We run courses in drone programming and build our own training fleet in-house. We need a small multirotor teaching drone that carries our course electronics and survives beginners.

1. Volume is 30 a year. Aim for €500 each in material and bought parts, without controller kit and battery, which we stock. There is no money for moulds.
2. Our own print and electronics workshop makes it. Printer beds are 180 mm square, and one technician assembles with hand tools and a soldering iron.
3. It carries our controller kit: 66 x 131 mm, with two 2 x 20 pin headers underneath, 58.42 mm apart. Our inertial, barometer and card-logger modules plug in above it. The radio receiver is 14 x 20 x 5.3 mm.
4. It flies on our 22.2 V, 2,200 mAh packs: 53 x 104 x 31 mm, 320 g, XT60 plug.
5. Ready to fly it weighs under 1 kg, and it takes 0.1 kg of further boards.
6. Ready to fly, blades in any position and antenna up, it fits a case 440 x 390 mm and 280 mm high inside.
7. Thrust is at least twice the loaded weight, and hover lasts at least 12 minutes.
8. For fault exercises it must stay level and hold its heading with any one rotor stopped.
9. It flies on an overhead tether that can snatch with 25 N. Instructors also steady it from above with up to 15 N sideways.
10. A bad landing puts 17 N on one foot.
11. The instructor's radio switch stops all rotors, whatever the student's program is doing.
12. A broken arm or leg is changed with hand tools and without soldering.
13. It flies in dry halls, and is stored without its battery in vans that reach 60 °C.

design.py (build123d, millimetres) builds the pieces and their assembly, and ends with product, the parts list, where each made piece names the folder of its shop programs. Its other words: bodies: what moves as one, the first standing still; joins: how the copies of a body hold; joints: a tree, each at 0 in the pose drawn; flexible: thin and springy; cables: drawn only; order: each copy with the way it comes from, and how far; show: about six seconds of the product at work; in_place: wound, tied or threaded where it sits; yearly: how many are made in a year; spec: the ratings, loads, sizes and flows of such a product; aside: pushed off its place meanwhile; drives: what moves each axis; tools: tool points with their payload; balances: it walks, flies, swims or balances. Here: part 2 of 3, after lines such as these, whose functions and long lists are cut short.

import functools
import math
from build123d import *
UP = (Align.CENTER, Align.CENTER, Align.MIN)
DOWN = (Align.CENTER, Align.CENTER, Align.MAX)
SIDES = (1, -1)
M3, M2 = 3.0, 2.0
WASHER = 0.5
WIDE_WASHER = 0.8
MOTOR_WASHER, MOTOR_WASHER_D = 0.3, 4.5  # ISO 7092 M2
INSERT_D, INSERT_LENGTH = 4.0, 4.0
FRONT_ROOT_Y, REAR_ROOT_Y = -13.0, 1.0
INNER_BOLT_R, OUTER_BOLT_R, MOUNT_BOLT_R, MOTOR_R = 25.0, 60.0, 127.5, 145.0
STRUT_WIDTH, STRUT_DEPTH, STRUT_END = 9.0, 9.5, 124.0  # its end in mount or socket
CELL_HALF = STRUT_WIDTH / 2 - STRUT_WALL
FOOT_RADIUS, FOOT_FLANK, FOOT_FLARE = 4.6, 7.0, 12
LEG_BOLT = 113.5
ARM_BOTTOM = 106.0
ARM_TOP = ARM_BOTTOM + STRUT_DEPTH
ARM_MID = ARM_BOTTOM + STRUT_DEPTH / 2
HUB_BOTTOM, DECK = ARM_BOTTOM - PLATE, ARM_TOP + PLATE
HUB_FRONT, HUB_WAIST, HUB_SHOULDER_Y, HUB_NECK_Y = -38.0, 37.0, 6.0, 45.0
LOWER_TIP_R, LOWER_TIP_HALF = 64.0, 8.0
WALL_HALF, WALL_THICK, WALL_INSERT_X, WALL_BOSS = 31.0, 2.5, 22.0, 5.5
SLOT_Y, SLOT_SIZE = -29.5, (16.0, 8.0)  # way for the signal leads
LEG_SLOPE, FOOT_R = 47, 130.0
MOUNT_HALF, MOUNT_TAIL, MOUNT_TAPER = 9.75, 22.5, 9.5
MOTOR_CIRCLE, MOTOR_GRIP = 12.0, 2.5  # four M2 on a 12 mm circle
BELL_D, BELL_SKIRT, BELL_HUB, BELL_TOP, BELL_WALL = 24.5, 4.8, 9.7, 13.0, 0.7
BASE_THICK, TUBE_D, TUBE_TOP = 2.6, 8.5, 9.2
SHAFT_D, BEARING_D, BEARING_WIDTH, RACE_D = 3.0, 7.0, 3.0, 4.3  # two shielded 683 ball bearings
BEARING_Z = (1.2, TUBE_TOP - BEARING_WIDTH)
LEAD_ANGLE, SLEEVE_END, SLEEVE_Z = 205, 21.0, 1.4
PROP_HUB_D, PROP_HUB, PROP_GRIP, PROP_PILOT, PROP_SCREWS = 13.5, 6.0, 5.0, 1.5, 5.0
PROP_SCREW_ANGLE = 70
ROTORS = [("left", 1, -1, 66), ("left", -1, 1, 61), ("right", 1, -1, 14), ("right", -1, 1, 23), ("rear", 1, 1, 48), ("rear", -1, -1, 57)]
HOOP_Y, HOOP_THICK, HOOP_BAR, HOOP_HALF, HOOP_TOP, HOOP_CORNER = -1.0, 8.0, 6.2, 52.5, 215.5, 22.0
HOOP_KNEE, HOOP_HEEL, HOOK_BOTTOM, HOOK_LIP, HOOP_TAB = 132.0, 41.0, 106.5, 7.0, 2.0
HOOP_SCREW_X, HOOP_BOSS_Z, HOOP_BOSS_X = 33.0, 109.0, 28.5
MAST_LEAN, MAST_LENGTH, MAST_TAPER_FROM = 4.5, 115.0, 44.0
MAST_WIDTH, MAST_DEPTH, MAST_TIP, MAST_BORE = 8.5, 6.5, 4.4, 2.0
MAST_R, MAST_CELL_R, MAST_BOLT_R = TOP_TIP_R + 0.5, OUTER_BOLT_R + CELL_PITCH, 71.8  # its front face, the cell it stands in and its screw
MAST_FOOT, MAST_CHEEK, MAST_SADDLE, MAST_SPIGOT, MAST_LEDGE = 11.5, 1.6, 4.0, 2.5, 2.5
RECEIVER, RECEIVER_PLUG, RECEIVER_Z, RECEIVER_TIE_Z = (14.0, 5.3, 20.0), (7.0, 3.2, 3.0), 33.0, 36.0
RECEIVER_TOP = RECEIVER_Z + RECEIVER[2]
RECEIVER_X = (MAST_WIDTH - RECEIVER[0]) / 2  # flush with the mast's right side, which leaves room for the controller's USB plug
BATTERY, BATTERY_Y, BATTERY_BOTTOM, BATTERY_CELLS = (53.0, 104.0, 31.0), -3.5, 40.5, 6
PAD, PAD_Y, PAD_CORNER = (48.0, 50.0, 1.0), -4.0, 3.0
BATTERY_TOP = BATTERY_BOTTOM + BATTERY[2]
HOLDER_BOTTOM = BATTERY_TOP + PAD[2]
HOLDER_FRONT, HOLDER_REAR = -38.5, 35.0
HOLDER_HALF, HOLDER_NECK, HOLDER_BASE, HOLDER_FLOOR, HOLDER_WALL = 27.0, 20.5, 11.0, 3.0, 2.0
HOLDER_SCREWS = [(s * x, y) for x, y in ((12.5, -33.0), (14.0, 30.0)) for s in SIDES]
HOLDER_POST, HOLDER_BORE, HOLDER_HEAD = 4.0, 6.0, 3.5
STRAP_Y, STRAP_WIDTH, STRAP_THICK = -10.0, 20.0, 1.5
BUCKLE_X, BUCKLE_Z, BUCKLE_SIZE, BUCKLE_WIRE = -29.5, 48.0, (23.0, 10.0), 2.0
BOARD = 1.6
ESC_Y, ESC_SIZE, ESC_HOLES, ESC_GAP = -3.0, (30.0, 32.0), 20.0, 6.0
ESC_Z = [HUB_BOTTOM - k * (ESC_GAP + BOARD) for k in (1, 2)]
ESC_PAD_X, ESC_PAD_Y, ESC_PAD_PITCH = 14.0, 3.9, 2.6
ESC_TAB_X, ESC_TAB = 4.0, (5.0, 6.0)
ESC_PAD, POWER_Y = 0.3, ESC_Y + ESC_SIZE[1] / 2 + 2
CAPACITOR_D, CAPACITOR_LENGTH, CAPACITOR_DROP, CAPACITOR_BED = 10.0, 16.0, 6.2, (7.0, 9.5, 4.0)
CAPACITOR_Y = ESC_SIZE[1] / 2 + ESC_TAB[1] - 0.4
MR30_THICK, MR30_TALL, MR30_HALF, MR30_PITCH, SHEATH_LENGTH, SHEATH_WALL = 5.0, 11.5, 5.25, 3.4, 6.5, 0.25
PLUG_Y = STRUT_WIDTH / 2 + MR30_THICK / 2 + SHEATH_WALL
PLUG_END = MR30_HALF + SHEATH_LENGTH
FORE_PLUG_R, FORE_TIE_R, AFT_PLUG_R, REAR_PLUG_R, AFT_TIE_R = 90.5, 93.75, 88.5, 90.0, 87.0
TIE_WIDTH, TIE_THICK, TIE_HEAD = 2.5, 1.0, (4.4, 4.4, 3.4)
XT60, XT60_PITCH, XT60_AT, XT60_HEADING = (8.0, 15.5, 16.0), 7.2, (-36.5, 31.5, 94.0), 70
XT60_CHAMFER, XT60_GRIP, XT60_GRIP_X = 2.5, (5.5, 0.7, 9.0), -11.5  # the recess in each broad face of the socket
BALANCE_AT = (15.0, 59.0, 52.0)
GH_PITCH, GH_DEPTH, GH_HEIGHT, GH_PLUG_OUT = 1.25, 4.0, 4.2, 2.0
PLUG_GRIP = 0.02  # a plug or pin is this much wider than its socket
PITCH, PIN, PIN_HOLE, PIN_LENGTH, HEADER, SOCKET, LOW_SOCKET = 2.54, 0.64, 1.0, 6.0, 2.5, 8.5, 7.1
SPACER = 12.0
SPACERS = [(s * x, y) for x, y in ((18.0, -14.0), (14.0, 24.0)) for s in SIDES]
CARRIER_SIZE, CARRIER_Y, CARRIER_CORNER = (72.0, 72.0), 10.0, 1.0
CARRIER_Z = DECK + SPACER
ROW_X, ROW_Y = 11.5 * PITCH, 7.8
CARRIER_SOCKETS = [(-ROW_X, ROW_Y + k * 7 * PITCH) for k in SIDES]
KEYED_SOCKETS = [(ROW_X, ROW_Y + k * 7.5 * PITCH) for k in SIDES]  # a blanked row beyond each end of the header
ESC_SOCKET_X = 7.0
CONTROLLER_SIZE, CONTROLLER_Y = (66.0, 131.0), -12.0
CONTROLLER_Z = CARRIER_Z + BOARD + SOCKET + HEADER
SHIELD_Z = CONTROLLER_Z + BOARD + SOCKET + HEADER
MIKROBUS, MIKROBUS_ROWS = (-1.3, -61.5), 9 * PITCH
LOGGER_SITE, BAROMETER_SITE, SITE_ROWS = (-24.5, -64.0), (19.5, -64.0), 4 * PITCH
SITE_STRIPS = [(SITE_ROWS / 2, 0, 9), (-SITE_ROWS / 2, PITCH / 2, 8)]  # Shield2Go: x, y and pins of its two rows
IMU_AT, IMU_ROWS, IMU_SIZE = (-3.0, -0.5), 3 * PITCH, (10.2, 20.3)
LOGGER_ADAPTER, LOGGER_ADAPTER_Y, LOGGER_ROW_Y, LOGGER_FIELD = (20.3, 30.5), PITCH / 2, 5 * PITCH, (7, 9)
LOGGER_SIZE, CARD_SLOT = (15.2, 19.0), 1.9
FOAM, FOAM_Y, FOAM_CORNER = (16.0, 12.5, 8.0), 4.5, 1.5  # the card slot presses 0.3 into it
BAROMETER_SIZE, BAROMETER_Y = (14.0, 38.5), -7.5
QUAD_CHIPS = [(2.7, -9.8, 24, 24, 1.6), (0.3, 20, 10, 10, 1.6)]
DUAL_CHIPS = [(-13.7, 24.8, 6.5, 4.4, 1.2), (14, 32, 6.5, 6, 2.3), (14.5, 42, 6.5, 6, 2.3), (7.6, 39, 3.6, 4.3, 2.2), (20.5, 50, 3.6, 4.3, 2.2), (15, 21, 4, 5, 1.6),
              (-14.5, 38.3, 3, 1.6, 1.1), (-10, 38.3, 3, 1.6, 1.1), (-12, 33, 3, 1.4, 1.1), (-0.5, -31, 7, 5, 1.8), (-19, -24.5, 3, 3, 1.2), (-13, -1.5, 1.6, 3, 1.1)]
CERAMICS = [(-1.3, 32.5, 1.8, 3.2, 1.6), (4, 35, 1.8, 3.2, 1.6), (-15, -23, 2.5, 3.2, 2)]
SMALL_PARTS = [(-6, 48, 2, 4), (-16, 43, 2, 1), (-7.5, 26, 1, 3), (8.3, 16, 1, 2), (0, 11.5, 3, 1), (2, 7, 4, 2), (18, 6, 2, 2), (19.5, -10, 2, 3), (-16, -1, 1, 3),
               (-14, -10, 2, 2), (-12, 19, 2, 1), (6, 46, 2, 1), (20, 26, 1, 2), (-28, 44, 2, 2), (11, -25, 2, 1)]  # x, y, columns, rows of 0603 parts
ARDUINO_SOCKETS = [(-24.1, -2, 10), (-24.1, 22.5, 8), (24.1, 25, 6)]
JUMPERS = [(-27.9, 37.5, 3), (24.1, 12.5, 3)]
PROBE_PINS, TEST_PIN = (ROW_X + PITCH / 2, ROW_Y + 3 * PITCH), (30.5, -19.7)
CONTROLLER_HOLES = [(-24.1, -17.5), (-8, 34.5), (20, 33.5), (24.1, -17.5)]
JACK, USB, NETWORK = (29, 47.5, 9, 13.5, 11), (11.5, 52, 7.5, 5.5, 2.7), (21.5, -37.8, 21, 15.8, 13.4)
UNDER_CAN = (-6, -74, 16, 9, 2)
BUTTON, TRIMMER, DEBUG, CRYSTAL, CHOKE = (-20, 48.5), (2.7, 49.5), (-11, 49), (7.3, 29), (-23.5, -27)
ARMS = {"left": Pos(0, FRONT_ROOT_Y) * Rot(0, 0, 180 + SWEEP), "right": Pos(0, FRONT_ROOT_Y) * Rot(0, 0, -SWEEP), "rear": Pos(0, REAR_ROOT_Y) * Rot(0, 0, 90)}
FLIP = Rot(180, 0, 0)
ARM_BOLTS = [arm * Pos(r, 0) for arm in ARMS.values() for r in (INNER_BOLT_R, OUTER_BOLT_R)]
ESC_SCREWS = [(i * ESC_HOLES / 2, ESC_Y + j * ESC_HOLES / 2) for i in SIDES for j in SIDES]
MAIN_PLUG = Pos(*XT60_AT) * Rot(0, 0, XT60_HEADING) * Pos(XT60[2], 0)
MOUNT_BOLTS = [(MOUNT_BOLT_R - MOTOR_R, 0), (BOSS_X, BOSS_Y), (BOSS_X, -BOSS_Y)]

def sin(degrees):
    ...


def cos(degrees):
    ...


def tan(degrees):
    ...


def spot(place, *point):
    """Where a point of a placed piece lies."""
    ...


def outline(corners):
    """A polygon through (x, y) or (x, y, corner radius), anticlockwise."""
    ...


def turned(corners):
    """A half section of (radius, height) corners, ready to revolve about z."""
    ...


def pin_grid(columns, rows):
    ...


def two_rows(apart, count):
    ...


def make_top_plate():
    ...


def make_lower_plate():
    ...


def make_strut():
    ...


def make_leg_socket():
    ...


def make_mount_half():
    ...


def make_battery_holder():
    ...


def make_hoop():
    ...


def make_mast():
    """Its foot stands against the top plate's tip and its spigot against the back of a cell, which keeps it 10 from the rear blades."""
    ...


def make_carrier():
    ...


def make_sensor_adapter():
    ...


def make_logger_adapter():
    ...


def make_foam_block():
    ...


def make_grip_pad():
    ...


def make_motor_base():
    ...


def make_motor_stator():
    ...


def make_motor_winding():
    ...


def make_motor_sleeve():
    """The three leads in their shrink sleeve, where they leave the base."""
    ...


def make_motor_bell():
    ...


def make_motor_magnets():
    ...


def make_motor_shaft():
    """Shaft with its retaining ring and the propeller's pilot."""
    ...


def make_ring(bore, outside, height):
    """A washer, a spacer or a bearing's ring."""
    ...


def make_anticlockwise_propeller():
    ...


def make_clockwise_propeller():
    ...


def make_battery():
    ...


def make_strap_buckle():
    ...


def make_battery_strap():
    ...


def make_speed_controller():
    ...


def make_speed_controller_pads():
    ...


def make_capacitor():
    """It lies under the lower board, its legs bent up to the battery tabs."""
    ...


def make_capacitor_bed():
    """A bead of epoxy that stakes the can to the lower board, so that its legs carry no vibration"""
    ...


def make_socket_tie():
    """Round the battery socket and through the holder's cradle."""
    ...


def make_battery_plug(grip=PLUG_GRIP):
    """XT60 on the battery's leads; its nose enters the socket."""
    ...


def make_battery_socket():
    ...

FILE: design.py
def make_balance_plug():
    """JST XH, seven poles, on the pack's balance lead."""
    with BuildPart() as plug:
        Box(18.5, 4, 7.5, align=DOWN)
        with Locations((0, -2.3)):
            with GridLocations(15, 0, 2, 1):
                Box(1, 0.6, 7.5, align=DOWN)
        with Locations((0, 0, -7.5)):
            with GridLocations(2.5, 0, 7, 1):
                Box(1, 1, 4, align=UP, mode=Mode.SUBTRACT)
    return plug.part


def mr30_section(grow=0.0):
    with BuildSketch(Plane.YZ) as section:
        RectangleRounded(MR30_THICK + 2 * grow, MR30_TALL + 2 * grow, 2 + grow)
    return section.sketch


def mr30_body():
    """A groove sets off the collar that the sheath sits against."""
    with BuildPart() as body:
        extrude(mr30_section(), MR30_HALF - 0.8)
        extrude(Pos(MR30_HALF, 0) * mr30_section(), -0.4)
        extrude(mr30_section(-0.5), MR30_HALF + 2)
    return body.part


def make_motor_plug():
    """MR30 on the motor's leads."""
    with BuildPart() as plug:
        add(mr30_body())
        extrude(mr30_section(-0.7 + PLUG_GRIP / 2), -4)
    return plug.part


def make_motor_socket():
    with BuildPart() as socket:
        add(mr30_body())
        extrude(mr30_section(-0.7), 4, mode=Mode.SUBTRACT)
    return socket.part


def make_plug_sheath():
    with BuildPart() as sheath:
        extrude(mr30_section(SHEATH_WALL), SHEATH_LENGTH)
        fillet(sheath.edges().group_by(Axis.X)[-1], 0.6)
        extrude(mr30_section(-0.5), 2, mode=Mode.SUBTRACT)
    return sheath.part


def make_arm_tie():
    """Round a plug and the outer wall of one cell."""
    inner, outer, half = CELL_HALF, PLUG_Y + MR30_THICK / 2, MR30_TALL / 2

    def loop(grow):
        return Plane.YZ * outline([(inner - grow, -half - grow, 1 + grow), (outer + grow, -half - grow, 2 + grow), (outer + grow, half + grow, 2 + grow), (inner - grow, half + grow, 1 + grow)])
    with BuildPart() as tie:
        extrude(loop(TIE_THICK), TIE_WIDTH / 2, both=True)
        with Locations((0, inner + 1, -half)):
            Box(*TIE_HEAD, align=DOWN)
        extrude(loop(0), TIE_WIDTH / 2, both=True, mode=Mode.SUBTRACT)
    return tie.part


# ---- Control (bought)

def make_signal_socket(pins):
    """JST GH, side entry; its mouth is at y = 0 and faces -y."""
    width = (pins - 1) * GH_PITCH + 4.5
    with BuildPart() as socket:
        Box(width, GH_DEPTH, GH_HEIGHT, align=(Align.CENTER, Align.MIN, Align.MIN))
        add(make_signal_plug(pins, 0), mode=Mode.SUBTRACT)
    return socket.part


def make_signal_plug(pins, grip=PLUG_GRIP):
    with BuildPart() as plug:
        with Locations((0, -GH_PLUG_OUT, GH_HEIGHT / 2 - 0.2)):
            Box((pins - 1) * GH_PITCH + 2.5 + grip, GH_PLUG_OUT + 3, 2.6, align=(Align.CENTER, Align.MIN, Align.CENTER))
            with Locations((0, 0, 1.3)):
                Box(2.4, GH_PLUG_OUT + 3, 0.5, align=(Align.CENTER, Align.MIN, Align.MIN))  # key and latch
    return plug.part


def socket_strip(columns, rows, height):
    with BuildPart() as strip:
        Box(columns * PITCH, rows * PITCH, height, align=UP)
        with Locations((0, 0, height)):
            with pin_grid(columns, rows):
                Box(PIN - PLUG_GRIP, PIN, PIN_LENGTH + 0.3, align=DOWN, mode=Mode.SUBTRACT)
    return strip.part


def make_pin_socket(columns, rows, height=SOCKET):
    with BuildPart() as socket:
        add(socket_strip(columns, rows, height))
        with pin_grid(columns, rows):
            Cylinder(PIN_HOLE / 2 - 0.1, BOARD + 1, align=DOWN)
    return socket.part


def make_keyed_socket():
    """Keying plugs fill its last row, so that the controller cannot go in one pitch off."""
    with BuildPart() as socket:
        add(make_pin_socket(2, 7))
        with Locations((0, 3 * PITCH)):
            Box(2 * PITCH, PITCH, SOCKET, align=UP)
    return socket.part


def make_header_strip(rows):
    """The plastic of a pin header, under its board."""
    with BuildPart() as strip:
        Box(PITCH, rows * PITCH, HEADER, align=DOWN)
        with pin_grid(1, rows):
            Box(PIN - PLUG_GRIP / 2, PIN, HEADER, align=DOWN, mode=Mode.SUBTRACT)
    return strip.part


def make_header_pins(rows, tail):
    with BuildPart() as pins:
        with pin_grid(1, rows):
            Box(PIN, PIN, HEADER + PIN_LENGTH, align=DOWN)
            Cylinder(PIN_HOLE / 2 - 0.04, tail, align=UP)
    return pins.part


def solder_tip():
    with BuildPart() as tip:
        Cone(0.85, 0.3, 1.2, align=UP)
    return tip.part


def make_controller():
    with BuildPart() as board:
        with BuildSketch():
            with Locations((0, CONTROLLER_Y)):
                Rectangle(*CONTROLLER_SIZE)
            with Locations(*CONTROLLER_HOLES):
                Circle(1.6, mode=Mode.SUBTRACT)
            with Locations((24.1, 1.5)):
                with pin_grid(1, 6):
                    Circle(PIN_HOLE / 2, mode=Mode.SUBTRACT)
        extrude(amount=BOARD)
    return board.part


def make_controller_chips():
    """The black parts on the controller: chips, sockets, jack and button."""
    with BuildPart() as parts:
        for x, y, width, length, height in QUAD_CHIPS + DUAL_CHIPS:
            with BuildSketch(Plane.XY.offset(BOARD)) as package:
                with Locations((x, y)):
                    Rectangle(width, length)
                if width >= 10:
                    chamfer(package.vertices(), 0.6)
            extrude(amount=height)
        x, y, width, length, height = JACK
        with Locations((x, y, BOARD)):
            Box(width - 1, length, height - 4.5, align=UP)
            with Locations(Pos(0, 0, height - 4.5) * Rot(90, 0, 0)):
                Cylinder(4, length)
            with Locations((0, length / 2 - 1.75)):
                Box(width, 3.5, height, align=UP)
            with Locations(Pos(0, length / 2, height - 4.5) * Rot(90, 0, 0)):
                Cylinder(3.15, 9, align=UP, mode=Mode.SUBTRACT)
                Cylinder(1, 9, align=UP)
        with Locations((0, 0, BOARD)):
            with Locations(BUTTON):
                Box(6, 6, 3.4, align=UP)
                Cylinder(1.7, 4.6, align=UP)
            with Locations(DEBUG):
                Box(6.4, 3.4, 2.5, align=UP)
            with Locations(CHOKE):
                Cylinder(2.5, 3, align=UP)
            for x, y, count in JUMPERS:
                with Locations((x, y)):
                    Box(PITCH, count * PITCH, HEADER, align=UP)
            with Locations(PROBE_PINS):
                Box(PITCH, 2 * PITCH, HEADER, align=UP)
                with pin_grid(1, 2):
                    add(solder_tip(), mode=Mode.SUBTRACT)
            sites = [(x + u, y + v, count) for x, y in (LOGGER_SITE, BAROMETER_SITE) for u, v, count in SITE_STRIPS]
            for x, y, count in ARDUINO_SOCKETS + sites + [(MIKROBUS[0] + s * MIKROBUS_ROWS / 2, MIKROBUS[1], 8) for s in SIDES]:
                with Locations((x, y)):
                    add(socket_strip(1, count, SOCKET))
        with Locations(*[(s * ROW_X, ROW_Y) for s in SIDES]):
            Box(2 * PITCH, 20 * PITCH, HEADER, align=DOWN)
    return parts.part


def make_controller_metal():
    """Its bright parts: leads, pins, solder, and the network and USB sockets."""
    with BuildPart() as parts:
        with BuildSketch(Plane.XY.offset(BOARD)):
            for x, y, width, length, _ in QUAD_CHIPS + DUAL_CHIPS:
                with Locations((x, y)):
                    Rectangle(width * 0.88, length + 2)
                    if width >= 10:
                        Rectangle(width + 2, length * 0.88)
                    Rectangle(width, length, mode=Mode.SUBTRACT)
        extrude(amount=0.6)
        with Locations((0, 0, BOARD)):
            for x, y, width, length, height in (USB, NETWORK):
                with Locations((x, y)):
                    Box(width, length, height, align=UP)
            with Locations((USB[0], USB[1] + USB[3] / 2, USB[4] / 2)):
                Box(6.9, 8, 1.9, mode=Mode.SUBTRACT)  # micro USB
            with Locations((NETWORK[0] + NETWORK[2] / 2, NETWORK[1], 6)):
                Box(28, 11.8, 7, mode=Mode.SUBTRACT)  # RJ45
                Box(28, 6, 6, align=UP, mode=Mode.SUBTRACT)
            # the seam and the two slits of the network socket's folded back, and the dimples of the USB shell
            with Locations((NETWORK[0] - NETWORK[2] / 2, NETWORK[1], NETWORK[4])):
                with GridLocations(0, NETWORK[3] / 2, 1, 2):
                    Box(1, 4, 0.6, align=DOWN, mode=Mode.SUBTRACT)
                with Locations((3, 0)):
                    Box(0.3, NETWORK[3], 0.2, align=DOWN, mode=Mode.SUBTRACT)
            with Locations((*USB[:2], USB[4])):
                with GridLocations(4.4, 2.6, 2, 2):
                    Box(0.8, 1, 0.2, align=DOWN, mode=Mode.SUBTRACT)
            with Locations(TRIMMER):
                Box(4.4, 4.6, 1.8, align=UP)
                Cylinder(1.5, 2.5, align=UP)
                with Locations((0, 0, 2.5)):
                    Box(3, 0.5, 0.8, mode=Mode.SUBTRACT)
            with Locations(CRYSTAL):
                Box(2.5, 3.2, 0.8, align=UP)
            with Locations(Pos(JACK[0], JACK[1] - JACK[3] / 2, JACK[4] - 4.5) * Rot(90, 0, 0)):
                Cylinder(2, 0.5, align=UP)
            with Locations((JACK[0], JACK[1] - JACK[3] / 2)):
                Box(2.5, 0.4, JACK[4] - 4.5, align=(Align.CENTER, Align.MAX, Align.MIN))
            for x, y, columns, rows in SMALL_PARTS:
                with Locations((x, y)):
                    with GridLocations(1.8, 2.2, columns, rows):
                        Box(0.8, 1.5, 0.6, align=UP)
            with Locations((*DEBUG, 2.5)):
                with GridLocations(PITCH / 2, PITCH / 2, 5, 2):
                    Box(0.4, 0.4, 3, align=UP)
            for x, y, count in JUMPERS:
                with Locations((x, y, HEADER)):
                    with pin_grid(1, count):
                        Box(PIN, PIN, PIN_LENGTH, align=UP)
            with Locations((*PROBE_PINS, HEADER)):
                with pin_grid(1, 2):
                    Box(PIN, PIN, PIN_LENGTH, align=UP)
            with Locations(TEST_PIN):
                Box(PIN, PIN, PIN_LENGTH, align=UP)
            with Locations(*[(s * ROW_X, ROW_Y) for s in SIDES]):
                with pin_grid(2, 20):
                    add(solder_tip())
        with BuildSketch():  # a can under the front edge
            with Locations(UNDER_CAN[:2]):
                RectangleRounded(*UNDER_CAN[2:4], 2)
        extrude(amount=-UNDER_CAN[4])
        with Locations(*[(s * ROW_X, ROW_Y, -HEADER) for s in SIDES]):
            with pin_grid(2, 20):
                Box(PIN, PIN, PIN_LENGTH, align=DOWN)
    return parts.part


def make_controller_ceramics():
    """Its large ceramic capacitors, and the gilt lands beside both Shield2Go sites."""
    with BuildPart() as parts:
        for x, y, width, length, height in CERAMICS:
            with Locations((x, y, BOARD)):
                Box(width, length, height, align=UP)
        with Locations(*[(x - 7.3, y + PITCH / 2, BOARD) for x, y in (LOGGER_SITE, BAROMETER_SITE)]):
            with pin_grid(1, 8):
                Box(1.6, 2.1, 0.1, align=UP)
    return parts.part


def make_module_board(size, offset_y=0.0):
    with BuildPart() as board:
        with Locations((0, offset_y)):
            Box(*size, BOARD, align=UP)
    return board.part


def module_pins(columns, rows, apart):
    with BuildPart() as pins:
        with GridLocations(apart, PITCH, columns, rows):
            with Locations((0, 0, -HEADER)):
                Box(PIN, PIN, PIN_LENGTH, align=DOWN)
            with Locations((0, 0, BOARD)):
                add(solder_tip())
    return pins.part


def make_inertial_chip():
    with BuildPart() as parts:
        with Locations((0, 0.5, BOARD)):
            Box(3, 4.5, 1, align=UP)
        with GridLocations(IMU_ROWS, 0, 2, 1):
            Box(PITCH, 8 * PITCH, HEADER, align=DOWN)
    return parts.part


def make_inertial_pins():
    with BuildPart() as parts:
        add(module_pins(2, 8, IMU_ROWS))
        with Locations((0, 0, BOARD)):
            with GridLocations(2, 12, 2, 2):
                Box(0.8, 1.5, 0.6, align=UP)
    return parts.part


def make_barometer_strips():
    with BuildPart() as parts:
        for x, y, count in SITE_STRIPS:
            with Locations((x, y)):
                Box(PITCH, count * PITCH, HEADER, align=DOWN)
        with Locations((-SITE_ROWS / 2, 2.5 * PITCH, BOARD + 1.2)):  # angled header on the four SPI pins
            Box(PITCH, 4 * PITCH, HEADER, align=UP)
        with Locations((0, -12, BOARD)):
            with GridLocations(6.5, 0, 2, 1):
                Box(2.4, 3, 1, align=UP)
    return parts.part


def make_barometer_pins():
    with BuildPart() as parts:
        for x, y, count in SITE_STRIPS:
            with Locations((x, y)):
                add(module_pins(1, count, 0))
        with Locations((-SITE_ROWS / 2 + PITCH / 2, 2.5 * PITCH, BOARD + 3.2)):
            with pin_grid(1, 4):
                with Locations(Rot(0, -35, 0)):
                    Box(8, PIN, PIN, align=(Align.MIN, Align.CENTER, Align.MAX))
        with Locations((0, -23, BOARD)):
            Box(2.5, 2, 1, align=UP)  # the sensor's can
        with Locations((0, -21.5, BOARD)):
            with two_rows(BAROMETER_SIZE[0] - 2.6, 4):
                Cylinder(1, 0.15, align=UP)
                Cylinder(0.45, 0.15, align=UP, mode=Mode.SUBTRACT)
        with Locations((0, 6, BOARD)):
            Box(1.6, 2, 0.8, align=UP)
    return parts.part


def make_logger_chips():
    """Processor above; header, card slot and card below. The header row is at y = 0."""
    with BuildPart() as parts:
        with Locations((0.8, -8.5, BOARD)):
            Box(7, 7, 1.1, align=UP)
        with Locations((-5.6, -4.5, BOARD)):
            Box(1.6, 3, 1.1, align=UP)
        Box(6 * PITCH, PITCH, HEADER, align=DOWN)
        with Locations((0, -9.5)):
            Box(14, 14.5, CARD_SLOT, align=DOWN)
        with Locations((1, -17, -0.6)):
            Box(11, 5, 0.8, align=DOWN)
    return parts.part


def make_logger_pins():
    with BuildPart() as parts:
        add(module_pins(6, 1, PITCH))
        with Locations((0.8, -8.5, BOARD)):
            with GridLocations(0.8, 8, 8, 2):
                Box(0.4, 1, 0.5, align=UP)
            with GridLocations(8, 0.8, 2, 8):
                Box(1, 0.4, 0.5, align=UP)
        with Locations((-5.6, -10, BOARD)):
            Box(1.3, 3.2, 0.9, align=UP)
    return parts.part


def make_receiver():
    with BuildPart() as receiver:
        Box(*RECEIVER, align=(Align.CENTER, Align.MAX, Align.MIN))
        fillet(receiver.edges(), 1)
        with Locations((0, -RECEIVER[1] / 2)):  # the keyed plug of its lead
            Box(*RECEIVER_PLUG, align=DOWN)
            with Locations((0, -RECEIVER_PLUG[1] / 2, -1)):
                with GridLocations(GH_PITCH, 0, 4, 1):
                    Box(0.6, 0.8, RECEIVER_PLUG[2], align=DOWN, mode=Mode.SUBTRACT)
    return receiver.part


def make_receiver_tie():
    left, right = RECEIVER_X - RECEIVER[0] / 2, MAST_WIDTH / 2
    inside = outline([(right, -RECEIVER[1], 1), (right, MAST_DEPTH, 0.5), (-right, MAST_DEPTH), (left, MAST_LEDGE), (left, -RECEIVER[1], 1)])
    with BuildSketch() as band:
        add(inside)
        offset(amount=TIE_THICK)
    with BuildPart() as tie:
        extrude(band.sketch, TIE_WIDTH / 2, both=True)
        with Locations((left, 0)):  # its head lies away from the controller's USB socket
            Box(*reversed(TIE_HEAD), align=(Align.MAX, Align.CENTER, Align.CENTER))
        extrude(inside, TIE_WIDTH, both=True, mode=Mode.SUBTRACT)
    return tie.part


# ---- Standard parts

def make_cap_screw(d, length):
    head, key = {M3: (5.5, 2.5), M2: (3.8, 1.5)}[d]
    with BuildPart() as screw:
        Cylinder(head / 2, d, align=UP)
        chamfer(screw.edges().group_by(Axis.Z)[-1], d / 10)
        Cylinder(d / 2, length, align=DOWN)
        with BuildSketch(Plane.XY.offset(d)):
            RegularPolygon(key / 2, 6, major_radius=False)
        extrude(amount=-0.55 * d, mode=Mode.SUBTRACT)
    return screw.part


def make_button_screw(length):
    with BuildPart() as screw:
        revolve(turned([(0, -length), (M3 / 2, -length), (M3 / 2, 0), (2.85, 0), (2.85, 0.4), (1.9, 1.65, 1.2), (0, 1.65)]))
        with BuildSketch(Plane.XY.offset(1.65)):
            RegularPolygon(1, 6, major_radius=False)
        extrude(amount=-1.05, mode=Mode.SUBTRACT)
    return screw.part


def make_pan_screw(length):
    with BuildPart() as screw:
        revolve(turned([(0, -length), (M3 / 2, -length), (M3 / 2, 0), (2.8, 0), (2.8, 1.7, 0.5), (1.5, 2.4), (0, 2.4)]))
        with Locations((0, 0, 2.4)):
            with PolarLocations(0, 2, angular_range=180):
                Box(3, 0.7, 1.6, align=DOWN, mode=Mode.SUBTRACT)
    return screw.part


def make_lock_nut():
    with BuildPart() as nut:
        with BuildSketch():
            RegularPolygon(2.75, 6, major_radius=False)
        extrude(amount=2.4)
        with Locations((0, 0, 2.4)):
            Cone(2.6, 2.2, 1.6, align=UP)
        Cylinder(M3 / 2, 4, align=UP, mode=Mode.SUBTRACT)
    return nut.part


def make_insert():
    with BuildPart() as insert:
        Cylinder(INSERT_D / 2, INSERT_LENGTH, align=DOWN)
        Cylinder(M3 / 2, INSERT_LENGTH, align=DOWN, mode=Mode.SUBTRACT)
    return insert.part


def make_spacer():
    with BuildPart() as spacer:
        with BuildSketch():
            RegularPolygon(2.75, 6, major_radius=False)
            Circle(M3 / 2, mode=Mode.SUBTRACT)
        extrude(amount=SPACER)
    return spacer.part


# ---- Places

MOUNTS = [ARMS[arm] * Pos(MOTOR_R, 0, ARM_MID) * Rot(0 if level > 0 else 180, 0, 0) for arm, level, _, _ in ROTORS]
SEATS = [mount * Pos(0, 0, MOUNT_HALF) for mount in MOUNTS]
MOTOR_SCREWS = [seat * Pos(0, 0, -MOTOR_GRIP) * Rot(0, 0, 45 + 90 * k) * Pos(MOTOR_CIRCLE / 2, 0) * FLIP for seat in SEATS for k in range(4)]
BELLS = [seat * Rot(0, 0, level * (angle + sense * PROP_SCREW_ANGLE)) for seat, (_, level, sense, angle) in zip(SEATS, ROTORS)]
PROPS = [ARMS[arm] * Pos(MOTOR_R, 0, ARM_MID + level * (MOUNT_HALF + BELL_TOP + PROP_HUB / 2)) * Rot(0, 0, angle) for arm, level, _, angle in ROTORS]
LEG = Plane((FOOT_R, 0, FOOT_RADIUS), x_dir=(-cos(LEG_SLOPE), 0, sin(LEG_SLOPE)), z_dir=(0, 1, 0)).location
LEG_SCREWS = [arm * LEG * Pos(LEG_BOLT, 0, LOWER_TIP_HALF) for arm in ARMS.values()]
MOUNT_SCREWS = [seat * Pos(x, y) for seat in SEATS[::2] for x, y in MOUNT_BOLTS]
MAST_SEAT = ARMS["rear"] * Pos(MAST_BOLT_R, 0, ARM_TOP)
MAST = Pos(0, REAR_ROOT_Y + MAST_R, ARM_TOP) * Rot(MAST_LEAN, 0, 0)
# An upper motor's plug lies on the arm's right side seen from the hub, a lower motor's on its left.
IS_FORE = [(arm, level) in (("left", -1), ("right", 1)) for arm, level, _, _ in ROTORS]
PLUGS = [ARMS[arm] * Pos(FORE_PLUG_R if fore else REAR_PLUG_R if arm == "rear" else AFT_PLUG_R, -level * PLUG_Y, ARM_MID)
         for (arm, level, _, _), fore in zip(ROTORS, IS_FORE)]
TIES = [ARMS[arm] * Pos(FORE_TIE_R if fore else AFT_TIE_R, 0, ARM_MID) * Rot(0, 0, 180 if level > 0 else 0) for (arm, level, _, _), fore in zip(ROTORS, IS_FORE)]
BACKWARD = Rot(0, 0, 180)
ESCS = [Pos(0, ESC_Y, z) for z in ESC_Z]
ESC_SOCKETS = [esc * Pos(0, -ESC_SIZE[1] / 2, BOARD) for esc in ESCS]
CARRIER_LEADS = [Pos(s * ESC_SOCKET_X, CARRIER_Y - CARRIER_SIZE[1] / 2, CARRIER_Z + BOARD) for s in SIDES]
RADIO_SOCKET = Pos(0, CARRIER_Y + CARRIER_SIZE[1] / 2, CARRIER_Z + BOARD) * BACKWARD
CONTROLLER = Pos(0, 0, CONTROLLER_Z)
SENSOR_SHIELD, LOGGER_SHIELD, BAROMETER = (Pos(x, y, SHIELD_Z) for x, y in (MIKROBUS, LOGGER_SITE, BAROMETER_SITE))
IMU = SENSOR_SHIELD * Pos(*IMU_AT, BOARD + SOCKET + HEADER)
LOGGER = LOGGER_SHIELD * Pos(0, LOGGER_ROW_Y, BOARD + LOW_SOCKET + HEADER)
SENSOR_HEADERS = [SENSOR_SHIELD * Pos(s * MIKROBUS_ROWS / 2, 0) for s in SIDES]
LOGGER_HEADERS = [LOGGER_SHIELD * Pos(x, y) for x, y, _ in SITE_STRIPS]

if __name__ == "__main__":
    strut, socket, mount_half = make_strut(), make_leg_socket(), make_mount_half()
    base, stator, winding, sleeve = make_motor_base(), make_motor_stator(), make_motor_winding(), make_motor_sleeve()
    bell, magnets, shaft = make_motor_bell(), make_motor_magnets(), make_motor_shaft()
    outer_race, inner_race = make_ring(RACE_D + 0.1, BEARING_D, BEARING_WIDTH), make_ring(SHAFT_D, RACE_D, BEARING_WIDTH)
    clockwise, anticlockwise = make_clockwise_propeller(), make_anticlockwise_propeller()
    frame_screw, motor_screw, prop_screw = make_cap_screw(M3, 25), make_cap_screw(M2, 5), make_cap_screw(M2, 8)
    holder_screw, leg_screw, long_button, short_button = make_cap_screw(M3, 30), make_cap_screw(M3, 16), make_button_screw(8), make_button_screw(6)
    stack_screw, washer, lock_nut, insert, spacer = make_pan_screw(25), make_ring(3.2, 7, WASHER), make_lock_nut(), make_insert(), make_spacer()
    esc, pads, damper = make_speed_controller(), make_speed_controller_pads(), make_ring(M3 + 0.1, 6, ESC_GAP)
    motor_plug, motor_socket, sheath, arm_tie = make_motor_plug(), make_motor_socket(), make_plug_sheath(), make_arm_tie()
    signal_socket, signal_plug = make_signal_socket(6), make_signal_plug(6)
    double_socket, keyed_socket, single_socket = make_pin_socket(2, 6), make_keyed_socket(), make_pin_socket(1, 8)
    strip_8, pins_8, motor_washer = make_header_strip(8), make_header_pins(8, BOARD + 1.2), make_ring(2.2, MOTOR_WASHER_D, MOTOR_WASHER)
    assembly = Compound(children=[
        Pos(0, 0, HUB_BOTTOM) * make_lower_plate(),  # Lower plate-1
        Pos(0, 0, ARM_TOP) * make_top_plate(),  # Top plate-1
        *[arm * Pos(INNER_BOLT_R, 0, ARM_MID) * strut for arm in ARMS.values()],  # Arm
        *[arm * LEG * strut for arm in ARMS.values()],  # Leg
        *[arm * Pos(0, 0, HUB_BOTTOM) * socket for arm in ARMS.values()],  # Leg socket
        *[mount * mount_half for mount in MOUNTS],  # Mount half
        Pos(0, 0, HOLDER_BOTTOM) * make_battery_holder(),  # Battery holder-1
        Pos(0, HOOP_Y, DECK) * make_hoop(),  # Hoop-1
        MAST * make_mast(),  # Mast-1
        *[Pos(0, 0, HUB_BOTTOM) * bolt * insert for bolt in ARM_BOLTS],  # Insert
        *[Pos(x, y, HUB_BOTTOM) * FLIP * insert for x, y in HOLDER_SCREWS],  # Insert
        *[Pos(s * WALL_INSERT_X, HUB_FRONT, ARM_MID) * Rot(90, 0, 0) * insert for s in SIDES],  # Insert
        *[Pos(s * HOOP_SCREW_X, HOOP_Y, DECK) * insert for s in SIDES],  # Insert
        MAST_SEAT * FLIP * insert,  # Insert
        *[arm * LEG * Pos(LEG_BOLT, 0, -STRUT_DEPTH / 2) * FLIP * insert for arm in ARMS.values()],  # Insert
        *[Pos(x, y, HUB_BOTTOM) * FLIP * insert for x, y in ESC_SCREWS],  # Insert
        *[Pos(0, 0, DECK + WASHER) * bolt * frame_screw for bolt in ARM_BOLTS],  # Arm screw
        *[Pos(0, 0, DECK) * bolt * washer for bolt in ARM_BOLTS],  # Washer
        *[place * Pos(0, 0, WASHER) * frame_screw for place in MOUNT_SCREWS],  # Mount screw

        *[place * washer for place in MOUNT_SCREWS],  # Washer
        *[place * Pos(0, 0, -2 * MOUNT_HALF) * FLIP * lock_nut for place in MOUNT_SCREWS],  # Lock nut
        *[place * Pos(0, 0, WASHER) * leg_screw for place in LEG_SCREWS],  # Leg screw
        *[place * washer for place in LEG_SCREWS],  # Washer
        *[Pos(s * HOOP_SCREW_X, HOOP_Y, DECK + HOOP_TAB + WASHER) * long_button for s in SIDES],  # Hoop screw
        *[Pos(s * HOOP_SCREW_X, HOOP_Y, DECK + HOOP_TAB) * washer for s in SIDES],  # Washer
        *[Pos(x, y, HOLDER_BOTTOM + HOLDER_HEAD) * FLIP * holder_screw for x, y in HOLDER_SCREWS],  # Holder screw
        MAST_SEAT * Pos(0, 0, -STRUT_DEPTH - WIDE_WASHER) * FLIP * leg_screw,  # Mast screw-1
        MAST_SEAT * Pos(0, 0, -STRUT_DEPTH) * FLIP * make_ring(3.2, 9, WIDE_WASHER),  # Mast washer-1
        *[seat * base for seat in SEATS],  # Motor base
        *[seat * stator for seat in SEATS],  # Motor stator
        *[seat * winding for seat in SEATS],  # Motor winding
        *[seat * Rot(0, 0, LEAD_ANGLE) * sleeve for seat in SEATS],  # Motor lead sleeve
        *[seat * Pos(0, 0, z) * outer_race for seat in SEATS for z in BEARING_Z],  # Bearing outer ring
        *[seat * Pos(0, 0, z) * inner_race for seat in SEATS for z in BEARING_Z],  # Bearing inner ring
        *[place * bell for place in BELLS],  # Motor bell
        *[place * magnets for place in BELLS],  # Motor magnets
        *[place * shaft for place in BELLS],  # Motor shaft
        *[place * Pos(0, 0, MOTOR_WASHER) * motor_screw for place in MOTOR_SCREWS],  # Motor screw
        *[place * motor_washer for place in MOTOR_SCREWS],  # Motor washer
        *[PROPS[k] * clockwise for k in (0, 2)],  # Front upper propeller
        *[PROPS[k] * anticlockwise for k in (1, 3)],  # Front lower propeller
        PROPS[4] * anticlockwise,  # Rear upper propeller-1
        PROPS[5] * clockwise,  # Rear lower propeller-1
        *[place * Pos(s * PROP_SCREWS / 2, 0, BELL_TOP + PROP_GRIP) * prop_screw for place in BELLS for s in SIDES],  # Propeller screw
        *[plug * motor_plug for plug in PLUGS],  # Motor plug
        *[plug * BACKWARD * motor_socket for plug in PLUGS],  # Motor socket
        *[plug * turn * Pos(MR30_HALF, 0) * sheath for plug in PLUGS for turn in (Rot(), BACKWARD)],  # Plug sheath
        *[tie * arm_tie for tie in TIES],  # Arm tie
        *[place * esc for place in ESCS],  # Speed controller
        *[place * pads for place in ESCS],  # Speed controller pads
        *[Pos(x, y, ARM_BOTTOM) * stack_screw for x, y in ESC_SCREWS],  # Stack screw
        *[Pos(x, y, z + BOARD) * damper for z in ESC_Z for x, y in ESC_SCREWS],  # Stack damper
        *[Pos(x, y, ESC_Z[1]) * FLIP * lock_nut for x, y in ESC_SCREWS],  # Lock nut
        ESCS[1] * Pos(0, CAPACITOR_Y, -CAPACITOR_DROP) * make_capacitor(),  # Capacitor-1
        ESCS[1] * make_capacitor_bed(),  # Capacitor bed-1
        *[place * signal_socket for place in ESC_SOCKETS],  # Speed controller socket
        *[place * signal_socket for place in CARRIER_LEADS],  # Signal socket
        *[place * signal_plug for place in ESC_SOCKETS + CARRIER_LEADS],  # Signal plug
        RADIO_SOCKET * make_signal_socket(3),  # Radio socket-1
        RADIO_SOCKET * make_signal_plug(3),  # Radio plug-1
        Pos(0, PAD_Y, BATTERY_TOP) * make_grip_pad(),  # Grip pad-1
        Pos(0, BATTERY_Y, BATTERY_BOTTOM) * make_battery(),  # Battery-1
        Pos(0, STRAP_Y, BATTERY_BOTTOM) * make_battery_strap(),  # Battery strap-1
        Pos(BUCKLE_X, STRAP_Y, BUCKLE_Z) * make_strap_buckle(),  # Strap buckle-1
        Pos(*BALANCE_AT) * make_balance_plug(),  # Balance plug-1
        MAIN_PLUG * make_battery_plug(),  # Battery plug-1
        MAIN_PLUG * make_battery_socket(),  # Battery socket-1
        MAIN_PLUG * Pos(XT60_GRIP_X, 0) * make_socket_tie(),  # Socket tie-1
        *[Pos(x, y, DECK) * spacer for x, y in SPACERS],  # Spacer
        *[Pos(x, y, ARM_TOP) * FLIP * long_button for x, y in SPACERS],  # Spacer screw
        *[Pos(x, y, CARRIER_Z + BOARD) * short_button for x, y in SPACERS],  # Carrier screw
        Pos(0, 0, CARRIER_Z) * make_carrier(),  # Carrier-1
        *[Pos(x, y, CARRIER_Z + BOARD) * double_socket for x, y in CARRIER_SOCKETS],  # Carrier socket
        *[Pos(x, y, CARRIER_Z + BOARD) * turn * keyed_socket for (x, y), turn in zip(KEYED_SOCKETS, (Rot(), BACKWARD))],  # Keyed socket
        CONTROLLER * make_controller(),  # Controller-1
        CONTROLLER * make_controller_chips(),  # Controller chips-1
        CONTROLLER * make_controller_metal(),  # Controller pins-1
        CONTROLLER * make_controller_ceramics(),  # Controller ceramics-1
        SENSOR_SHIELD * make_sensor_adapter(),  # Sensor adapter-1
        *[place * strip_8 for place in SENSOR_HEADERS],  # Sensor header strip
        *[place * pins_8 for place in SENSOR_HEADERS],  # Sensor header
        *[SENSOR_SHIELD * Pos(IMU_AT[0] + s * IMU_ROWS / 2, IMU_AT[1], BOARD) * single_socket for s in SIDES],  # Sensor socket
        IMU * make_module_board(IMU_SIZE),  # Inertial module-1
        IMU * make_inertial_chip(),  # Inertial chip-1
        IMU * make_inertial_pins(),  # Inertial pins-1
        LOGGER_SHIELD * make_logger_adapter(),  # Logger adapter-1
        LOGGER_HEADERS[0] * make_header_strip(9),  # Logger header strip-1
        LOGGER_HEADERS[0] * make_header_pins(9, BOARD),  # Logger header-1
        LOGGER_HEADERS[1] * strip_8,  # Serial header strip-1
        LOGGER_HEADERS[1] * make_header_pins(8, BOARD),  # Serial header-1
        LOGGER_SHIELD * Pos(0, LOGGER_ROW_Y, BOARD) * make_pin_socket(6, 1, LOW_SOCKET),  # Logger socket-1
        LOGGER_SHIELD * Pos(0, FOAM_Y, BOARD) * make_foam_block(),  # Foam block-1
        LOGGER * make_module_board(LOGGER_SIZE, (PITCH - LOGGER_SIZE[1]) / 2),  # Logger-1
        LOGGER * make_logger_chips(),  # Logger chips-1
        LOGGER * make_logger_pins(),  # Logger pins-1
        BAROMETER * make_module_board(BAROMETER_SIZE, BAROMETER_Y),  # Barometer-1
        BAROMETER * make_barometer_strips(),  # Barometer strips-1
        BAROMETER * make_barometer_pins(),  # Barometer pins-1
        MAST * Pos(RECEIVER_X, 0, RECEIVER_Z) * make_receiver(),  # Receiver-1
        MAST * Pos(0, 0, RECEIVER_TIE_Z) * make_receiver_tie(),  # Receiver tie-1
    ])


# ---- Wiring

PACK_WIRE, FRONT_WIRE, REAR_WIRE, PHASE_WIRE = 4.2, 3.4, 2.6, 1.6  # silicone wire of 12, 14, 16 and 20 AWG
BALANCE_LEAD, SIGNAL_LEAD, RADIO_LEAD, ANTENNA = 3.0, 1.8, 1.5, 1.1
PACK_LEAD_X, PACK_LEAD_Z, PACK_LOOP = -19.5, BATTERY_TOP - 6, 16.5  # the pack's short leads are 15 from the rear blades as drawn, and at least 10 with the pack at its stop
FRONT_DIP, REAR_DIP, REAR_FALL = 10.0, 6.5, 2.5  # below the hub, of the phase wires that cross under an arm
ESC_LEVELS = [z + BOARD + ESC_PAD for z in ESC_Z]  # the top of each board's pads


def lead(d, colour, corners, bend=8.0):
    """A cable from corner to corner, each rounded as widely as its neighbours allow, up to bend diameters."""
    points = [Vector(*p) for p in corners]
    ways = [(b - a).normalized() for a, b in zip(points, points[1:])]
    halves = [0, *(tan(a.get_angle(b) / 2) for a, b in zip(ways, ways[1:])), 0]
    room = [(b - a).length / max(halves[k] + halves[k + 1], 1e-6) for k, (a, b) in enumerate(zip(points, points[1:]))]
    through = [(points[0], ways[0])]
    for k in range(1, len(points) - 1):
        reach = min(room[k - 1], room[k], bend * d) * halves[k]
        through += [(points[k] - ways[k - 1] * reach, ways[k - 1]), (points[k] + ways[k] * reach, ways[k])]
    through.append((points[-1], ways[-1]))
    kept = [step for step, before in zip(through, [None] + through) if before is None or (step[0] - before[0]).length > 0.3]
    return {"d": d, "finish": colour + " rubber", "through": [["frame", [round(v, 2) for v in p], [round(v, 3) for v in way]] for p, way in kept]}


def motor_leads(index):
    """Three phase wires from a motor's sleeve to its plug."""
    level, sleeve, plug = ROTORS[index][1], SEATS[index] * Rot(0, 0, LEAD_ANGLE), PLUGS[index]
    for k in (-1, 0, 1):
        across, pin = -level * k * PHASE_WIRE, k * MR30_PITCH
        leave, arrive = (4.5 + k, 13 - k) if level < 0 and IS_FORE[index] else (3.5, 6 + level * k)
        yield lead(PHASE_WIRE, "black", [spot(sleeve, SLEEVE_END, across, SLEEVE_Z), spot(sleeve, SLEEVE_END + leave, across, SLEEVE_Z),
                                         spot(plug, PLUG_END + arrive, 0, pin), spot(plug, PLUG_END, 0, pin)])


def hub_leads(index):
    """Three phase wires from a plug to a speed controller, through the holder's side windows.
    Those in front of an arm pass under it; so do the rear arm's left ones, which keeps them away from the battery leads."""
    name, level = ROTORS[index][:2]
    arm, plug, out = ARMS[name], PLUGS[index], -level
    side, crosses = -1 if name == "left" else 1, IS_FORE[index] or (name, level) == ("rear", -1)
    for k in (-1, 0, 1):
        z, pad_z = ARM_MID + k * MR30_PITCH, ESC_LEVELS[name == "rear"] + PHASE_WIRE / 2
        pad_y = ESC_Y + (-ESC_PAD_Y - k * ESC_PAD_PITCH if crosses else ESC_PAD_Y + k * ESC_PAD_PITCH)
        if crosses:
            r, under = LOWER_TIP_R + 4 - 1.8 * k, HUB_BOTTOM - (REAR_DIP if name == "rear" else FRONT_DIP) - 1.7 * k
            way = [spot(arm, r, out * PLUG_Y, z), spot(arm, r, out * PLUG_Y, under)]
            if name == "rear":
                # cut to this way, close round the leg socket and the holder's post, they are too short to reach the lower blades
                x = HOLDER_NECK + PHASE_WIRE
                way += [spot(arm, r, -LOWER_TIP_HALF - PHASE_WIRE, under), (x, HOLDER_REAR, under), (x + (1 + k) * PHASE_WIRE / 2, pad_y, under - REAR_FALL)]
            else:
                way += [spot(arm, r, -out * (14.5 - 1.8 * k), under), (side * (27 + 2 * k), pad_y, pad_z)]
        elif name == "rear":
            way = [spot(arm, 70, out * PLUG_Y, z), (17 - k, 56, HUB_BOTTOM + 2 * k), (25.5 - 1.8 * k, 38, pad_z + 1), (25.5 - 1.8 * k, pad_y, pad_z)]
        else:
            turn, bulge = (74, (66, 13 + 3 * k)) if name == "left" else (66, (56, 13 + k))
            way = [spot(arm, turn, out * PLUG_Y, z), spot(arm, bulge[0], out * bulge[1], z), spot(arm, 46, out * (20 + 2 * k), HUB_BOTTOM - 1 + k), (side * (32 + k), pad_y, pad_z)]
        yield lead(PHASE_WIRE, "black", [spot(plug, -PLUG_END, 0, k * MR30_PITCH), *way, (side * ESC_PAD_X, pad_y, pad_z)])


def power_leads():
    """Battery to plug, and from the socket's two cups a pair of leads of its own to each speed controller; the right tabs are plus."""
    pack_end, (upper, lower) = BATTERY_Y + BATTERY[1] / 2, ESC_LEVELS

    def from_cup(s, across, y):
        start = spot(MAIN_PLUG, 1 - XT60[2], across, s * XT60_PITCH / 2)
        return [start, (start.X - (start.Y - y) / tan(XT60_HEADING), y, start.Z)]
    for colour, s in (("red", 1), ("black", -1)):
        pin, x = s * XT60_PITCH / 2, PACK_LEAD_X - 4.5 * s
        yield lead(PACK_WIRE, colour, [(x, pack_end, PACK_LEAD_Z), (x, pack_end + PACK_LOOP - 2 + 3 * s, PACK_LEAD_Z),
                                       spot(MAIN_PLUG, XT60[2] / 2 + PACK_LOOP, 0, pin), spot(MAIN_PLUG, XT60[2] / 2, 0, pin)])
    over, under = HUB_BOTTOM - FRONT_WIRE / 2, ESC_Z[0] - ESC_PAD - FRONT_WIRE / 2
    yield lead(FRONT_WIRE, "red", [*from_cup(1, 1.3, POWER_Y), (-ESC_TAB_X, POWER_Y, over), (ESC_TAB_X + 1, POWER_Y, upper + FRONT_WIRE / 2)])
    yield lead(FRONT_WIRE, "black", [*from_cup(-1, 1.3, POWER_Y), (-18, POWER_Y - 0.5, under), (-ESC_TAB_X, POWER_Y - 0.5, under)])
    yield lead(REAR_WIRE, "red", [*from_cup(1, -1.7, POWER_Y + 4), (-1, POWER_Y + 7, lower + 3), (ESC_TAB_X + 1, POWER_Y + 1.5, lower + REAR_WIRE / 2)])
    yield lead(REAR_WIRE, "black", [*from_cup(-1, -1.7, POWER_Y + 3.5), (-ESC_TAB_X, POWER_Y + 2.7, lower + REAR_WIRE / 2)])
    x, y, z = BALANCE_AT
    yield lead(BALANCE_LEAD, "black", [(x, pack_end, PACK_LEAD_Z), (x, y, PACK_LEAD_Z), (x, y, z)])


def signal_leads():
    """Six cores from each speed controller up to the carrier, three from the receiver, and its antenna."""
    mouth = (0, -GH_PLUG_OUT, GH_HEIGHT / 2 - 0.2)
    for below, above, s, y in zip(ESC_SOCKETS, CARRIER_LEADS, SIDES, (SLOT_Y + 1.5, SLOT_Y)):
        start, end = spot(below, *mouth), spot(above, *mouth)
        yield lead(SIGNAL_LEAD, "white", [start, (0, y, start.Z), (s * 4, SLOT_Y - 1, ARM_TOP), (end.X, end.Y - 8, end.Z), end])
    plug = MAST * Pos(RECEIVER_X, -RECEIVER[1] / 2, RECEIVER_Z - RECEIVER_PLUG[2])
    end = spot(RADIO_SOCKET, *mouth)
    drop = spot(plug, 0, 0, (end.Z - plug.position.Z) / cos(MAST_LEAN))
    yield lead(RADIO_LEAD, "black", [plug.position, drop, end])
    bore_y = MAST_TIP / 2
    yield lead(ANTENNA, "light grey", [spot(MAST, *p) for p in ((0, 0, RECEIVER_TOP - 4), (0, bore_y, RECEIVER_TOP - 1),
                                                                (0, bore_y, MAST_LENGTH + 9), (-3, bore_y, MAST_LENGTH + 22))], bend=60)


# ---- Product

def copies(piece, *numbers):
    return [f"{piece}-{n}" for n in numbers]


def run(piece, first, last):
    return copies(piece, *range(first, last + 1))


def put(names, way=(0, 0, 1), travel=40):
    return {"put": names, "from": [round(v, 4) for v in way], "travel": travel}


def heading(place, *way):
    return tuple(spot(place, *way) - place.position)


def tapped(d, pitch, places, z0, z1):
    return [{"male": False, "d": d, "pitch": pitch, "from": [x, y, z0], "to": [x, y, z1]} for x, y in places]


def motor_fixed(n):
    return [f"Motor base-{n}", f"Motor stator-{n}", f"Motor winding-{n}", f"Motor lead sleeve-{n}", *copies("Bearing outer ring", 2 * n - 1, 2 * n)]


def motor_turning(n):
    return [f"Motor bell-{n}", f"Motor magnets-{n}", f"Motor shaft-{n}", *copies("Bearing inner ring", 2 * n - 1, 2 * n)]


def motor_joins(n):
    rings = (2 * n - 1, 2 * n)
    return [[f"Motor stator-{n}", f"Motor base-{n}", "glue"], [f"Motor winding-{n}", f"Motor stator-{n}", "glue"], [f"Motor lead sleeve-{n}", f"Motor base-{n}", "glue"],
            [f"Motor magnets-{n}", f"Motor bell-{n}", "glue"], [f"Motor shaft-{n}", f"Motor bell-{n}", "press"],
            *[[f"Bearing outer ring-{k}", f"Motor base-{n}", "press"] for k in rings], *[[f"Bearing inner ring-{k}", f"Motor shaft-{n}", "press"] for k in rings]]


def plug_half(n):
    return [f"Motor plug-{n}", f"Plug sheath-{2 * n - 1}"]


def socket_half(n):
    return [f"Motor socket-{n}", f"Plug sheath-{2 * n}"]


def speed_controller(n):
    return [f"Speed controller-{n}", f"Speed controller pads-{n}", f"Speed controller socket-{n}"]


def motor_steps(n):
    up = heading(SEATS[n - 1], 0, 0, 1)
    return {"group": f"drive {n}", "steps": [{"put": [f"Mount half-{n}"]}, put(motor_fixed(n) + motor_turning(n), up),
                                             *[put(run(piece, 4 * n - 3, 4 * n), [-v for v in up]) for piece in ("Motor washer", "Motor screw")]]}


PRINT, BELOW, FRONT = {"material": "PETG", "finish": "#1c1e21 plastic"}, (0, 0, -1), (0, -1, 0)
MOTOR = "brushless outrunner motor 2004, 1700 rpm/V, 22.2 V, 15 A peak"
ESC = "speed controller 4 x 35 A, 6S, 20 x 20, with current sensor, current and speed limits and stall protection"
KIT = "AURIX TC375 lite kit controller board 5 V 2.5 W"
MR30, MAIN = "MR30 three-pole plug pair 15 A with sheaths", "XT60 plug pair 60 A, 120 A peak"
INERTIAL, BARO, OPENLOG = "inertial sensor module ICM-20948 3.3 V", "barometer module DPS310 Shield2Go 3.3 V", "OpenLog card logger module 3.3 V"
PATCH = " with locking patch"  # every screw that has no lock nut
STRAP, TIE = "hook-and-loop battery strap 20 x 220 with buckle", "cable tie 2.5 x 100"
GREEN, SMOKE = "#4fc822 plastic", "#6b655f plastic"
BLACK, TIN = "black plastic", "zinc steel"
NAMES = [f"{arm} {'upper' if level > 0 else 'lower'} rotor" for arm, level, _, _ in ROTORS]
PROPELLERS = ["Front upper propeller-1", "Front lower propeller-1", "Front upper propeller-2", "Front lower propeller-2", "Rear upper propeller-1", "Rear lower propeller-1"]
KIT_PARTS = ["Controller-1", "Controller chips-1", "Controller pins-1", "Controller ceramics-1"]
INERTIAL_PARTS, BARO_PARTS = ["Inertial module-1", "Inertial chip-1", "Inertial pins-1"], ["Barometer-1", "Barometer strips-1", "Barometer pins-1"]
LOGGER_PARTS = ["Logger-1", "Logger chips-1", "Logger pins-1"]
INSERT_SEATS = [f"Leg socket-{n}" for n in (1, 1, 2, 2, 3, 3)] + ["Lower plate-1"] * 6 + ["Top plate-1"] * 2 + ["Mast-1"] + run("Leg", 1, 3) + ["Lower plate-1"] * 4
HEADERS = {"Sensor adapter-1": [(f"Sensor header-{n}", f"Sensor header strip-{n}") for n in (1, 2)],
           "Logger adapter-1": [(f"{kind} header-1", f"{kind} header strip-1") for kind in ("Logger", "Serial")]}
CONTROLLER_SOCKETS = run("Carrier socket", 1, 2) + run("Keyed socket", 1, 2)
SIX = range(1, 7)


def propeller(hand, finish):
    return {"bought": f"three-blade propeller 5.1 x 2.5 inch, T-mount, {hand}", "material": "PC", "finish": finish, "grams": 2.6}


def spin(seconds, *turns):
    return {"move": {name: rotor[2] * 360 * n for name, rotor, n in zip(NAMES, ROTORS, turns)}, "seconds": seconds, "steady": True}


product = {
    "name": "Y6 teaching drone",
    "yearly": 30,
    "pieces": {
        "Lower plate": {"folder": "lower_plate", **PRINT},
        "Top plate": {"folder": "top_plate", **PRINT},
        "Arm": {"folder": "strut", **PRINT},
        "Leg": {"folder": "strut", **PRINT},
        "Leg socket": {"folder": "leg_socket", **PRINT},
        "Mount half": {"folder": "mount_half", **PRINT},
        "Battery holder": {"folder": "battery_holder", **PRINT},
        "Hoop": {"folder": "hoop", "material": "PETG", "finish": "#aebcc4 plastic"},
        "Mast": {"folder": "mast", **PRINT},
        "Carrier": {"folder": "carrier", "material": "FR4", "finish": "#a8641a plastic"},
        "Sensor adapter": {"folder": "sensor_adapter", "material": "FR4", "finish": "#0f5c50 plastic"},
        "Logger adapter": {"folder": "logger_adapter", "material": "FR4", "finish": "#c2973a plastic"},
        "Foam block": {"folder": "foam_block", "material": "foam", "finish": "#c9c8c2 foam"},
        "Grip pad": {"folder": "grip_pad", "material": "rubber EPDM", "finish": "black rubber"},
        "Insert": {"bought": "INSERT M3x4", "finish": "brass"},
        "Arm screw": {"bought": "ISO4762 M3x25" + PATCH, "finish": "blackened steel"},
        "Mount screw": {"bought": "ISO4762 M3x25", "finish": "blackened steel"},
        "Stack screw": {"bought": "ISO7045 M3x25", "finish": "blackened steel"},  # threaded up to its head: tight in its insert, it stands as a stud
        "Holder screw": {"bought": "ISO4762 M3x30" + PATCH, "finish": "blackened steel"},
        "Leg screw": {"bought": "ISO4762 M3x16" + PATCH, "finish": "stainless steel"},
        "Mast screw": {"bought": "ISO4762 M3x16" + PATCH, "finish": "stainless steel"},
        "Motor screw": {"bought": "ISO4762 M2x5" + PATCH, "finish": "blackened steel"},
        # the motor screws take 0.07 N m, 175 N each: 15 MPa under their washers
        "Motor washer": {"bought": "small washer ISO 7092 M2", "material": "stainless steel 304", "finish": "stainless steel"},
        "Propeller screw": {"bought": "ISO4762 M2x8" + PATCH, "finish": "blackened steel"},
        "Hoop screw": {"bought": "ISO7380 M3x8" + PATCH, "finish": "stainless steel"},
        "Spacer screw": {"bought": "ISO7380 M3x8" + PATCH, "finish": "stainless steel"},
        "Carrier screw": {"bought": "ISO7380 M3x6" + PATCH, "finish": "stainless steel"},
        "Washer": {"bought": "ISO7089 M3", "finish": "stainless steel"},
        "Mast washer": {"bought": "wide washer ISO 7093 M3", "material": "stainless steel 304", "finish": "stainless steel"},
        "Lock nut": {"bought": "ISO10511 M3", "finish": "stainless steel"},
        "Spacer": {"bought": "aluminium hexagon spacer M3 x 12", "material": "aluminium 6061-T6", "finish": "black paint", "threads": tapped(M3, 0.5, [(0, 0)], 0, SPACER)},
        "Stack damper": {"bought": "silicone stack spacer 6 x 6 for M3", "material": "silicone", "finish": "blue rubber"},
        "Motor base": {"bought": MOTOR, "material": "aluminium 7075-T6", "finish": "black paint", "grams": 1.0,
                       "threads": tapped(M2, 0.4, [(MOTOR_CIRCLE / 2 * cos(45 + 90 * k), MOTOR_CIRCLE / 2 * sin(45 + 90 * k)) for k in range(4)], 0, BASE_THICK)},
        "Motor stator": {"bought": MOTOR, "material": "electrical steel M270-35A", "finish": "steel", "grams": 4.2},
        "Motor winding": {"bought": MOTOR, "material": "copper", "finish": "copper", "grams": 3.0},
        "Motor lead sleeve": {"bought": MOTOR, "material": "PVC", "finish": BLACK, "grams": 0.4},
        "Motor bell": {"bought": MOTOR, "material": "aluminium 7075-T6", "finish": "black paint", "grams": 3.3,
                       "threads": tapped(M2, 0.4, [(s * PROP_SCREWS / 2, 0) for s in SIDES], BELL_TOP, BELL_HUB)},
        "Motor magnets": {"bought": MOTOR, "finish": "nickel", "grams": 2.6},
        "Motor shaft": {"bought": MOTOR, "material": "stainless steel 420", "finish": "steel", "grams": 0.6},
        "Bearing outer ring": {"bought": MOTOR, "material": "bearing steel 100Cr6", "finish": "steel", "grams": 0.3},
        "Bearing inner ring": {"bought": MOTOR, "material": "bearing steel 100Cr6", "finish": "steel", "grams": 0.15},
        "Front upper propeller": propeller("clockwise", GREEN),
        "Front lower propeller": propeller("anticlockwise", GREEN),
        "Rear upper propeller": propeller("anticlockwise", SMOKE),
        "Rear lower propeller": propeller("clockwise", SMOKE),
        "Motor plug": {"bought": MR30, "material": "PA6", "finish": "#e8b424 plastic", "grams": 1.0},
        "Motor socket": {"bought": MR30, "material": "PA6", "finish": "#e8b424 plastic", "grams": 0.9},
        "Plug sheath": {"bought": MR30, "material": "PA6", "finish": "#3c444a plastic", "grams": 0.2},
        "Arm tie": {"bought": TIE, "material": "PA6", "finish": BLACK, "flexible": True},
        "Receiver tie": {"bought": TIE, "material": "PA6", "finish": BLACK, "flexible": True},
        "Speed controller": {"bought": ESC, "material": "FR4", "finish": BLACK, "grams": 6.5},
        "Speed controller pads": {"bought": ESC, "material": "copper", "finish": "gold", "grams": 0.3},
        "Speed controller socket": {"bought": ESC, "material": "PA6", "finish": "white plastic", "grams": 0.2},
        "Capacitor": {"bought": "electrolytic capacitor 470 uF 35 V low ESR", "finish": "black paint", "grams": 2.2},
        "Capacitor bed": {"bought": "flexible epoxy staking compound", "material": "resin", "finish": "grey plastic"},
        "Socket tie": {"bought": TIE, "material": "PA6", "finish": BLACK, "flexible": True},
        "Signal socket": {"bought": "JST GH socket, 6 pins, side entry", "material": "PA6", "finish": "white plastic", "grams": 0.3},
        "Signal plug": {"bought": "JST GH plug, 6 pins, 1 A", "material": "PA6", "finish": "white plastic", "grams": 0.2},
        "Radio socket": {"bought": "JST GH socket, 3 pins, side entry", "material": "PA6", "finish": "white plastic", "grams": 0.2},
        "Radio plug": {"bought": "JST GH plug, 3 pins, 1 A", "material": "PA6", "finish": "white plastic", "grams": 0.1},
        "Battery": {"bought": "lithium-polymer battery pack 6S 22.2 V 2200 mAh 45C", "finish": "#a9a49c paint", "grams": 320},
        "Balance plug": {"bought": "JST XH balance plug, 7 poles", "material": "PA6", "finish": "white plastic", "grams": 0.6},
        "Battery strap": {"bought": STRAP, "material": "fabric", "finish": "black fabric", "grams": 4},
        "Strap buckle": {"bought": STRAP, "material": "stainless steel 304", "finish": "stainless steel", "grams": 1.6},
        "Battery plug": {"bought": MAIN, "material": "PA6", "finish": "#e8b424 plastic", "grams": 3.5},
        "Battery socket": {"bought": MAIN, "material": "PA6", "finish": "#e8b424 plastic", "grams": 3.5},
        "Carrier socket": {"bought": "pin socket 2 x 6, 2.54 mm", "material": "PBT-GF30", "finish": BLACK, "grams": 0.9},
        "Keyed socket": {"bought": "pin socket 2 x 7, 2.54 mm, with two keying plugs", "material": "PBT-GF30", "finish": BLACK, "grams": 1.1},
        "Sensor socket": {"bought": "pin socket 1 x 8, 2.54 mm", "material": "PBT-GF30", "finish": BLACK, "grams": 0.6},
        "Logger socket": {"bought": "low pin socket 1 x 6, 2.54 mm", "material": "PBT-GF30", "finish": BLACK, "grams": 0.4},
        "Sensor header": {"bought": "pin header 1 x 8, 2.54 mm", "material": "brass C260", "finish": TIN, "grams": 0.3},
        "Sensor header strip": {"bought": "pin header 1 x 8, 2.54 mm", "material": "PBT-GF30", "finish": BLACK, "grams": 0.2},
        "Logger header": {"bought": "pin header 1 x 9, 2.54 mm", "material": "brass C260", "finish": TIN, "grams": 0.3},
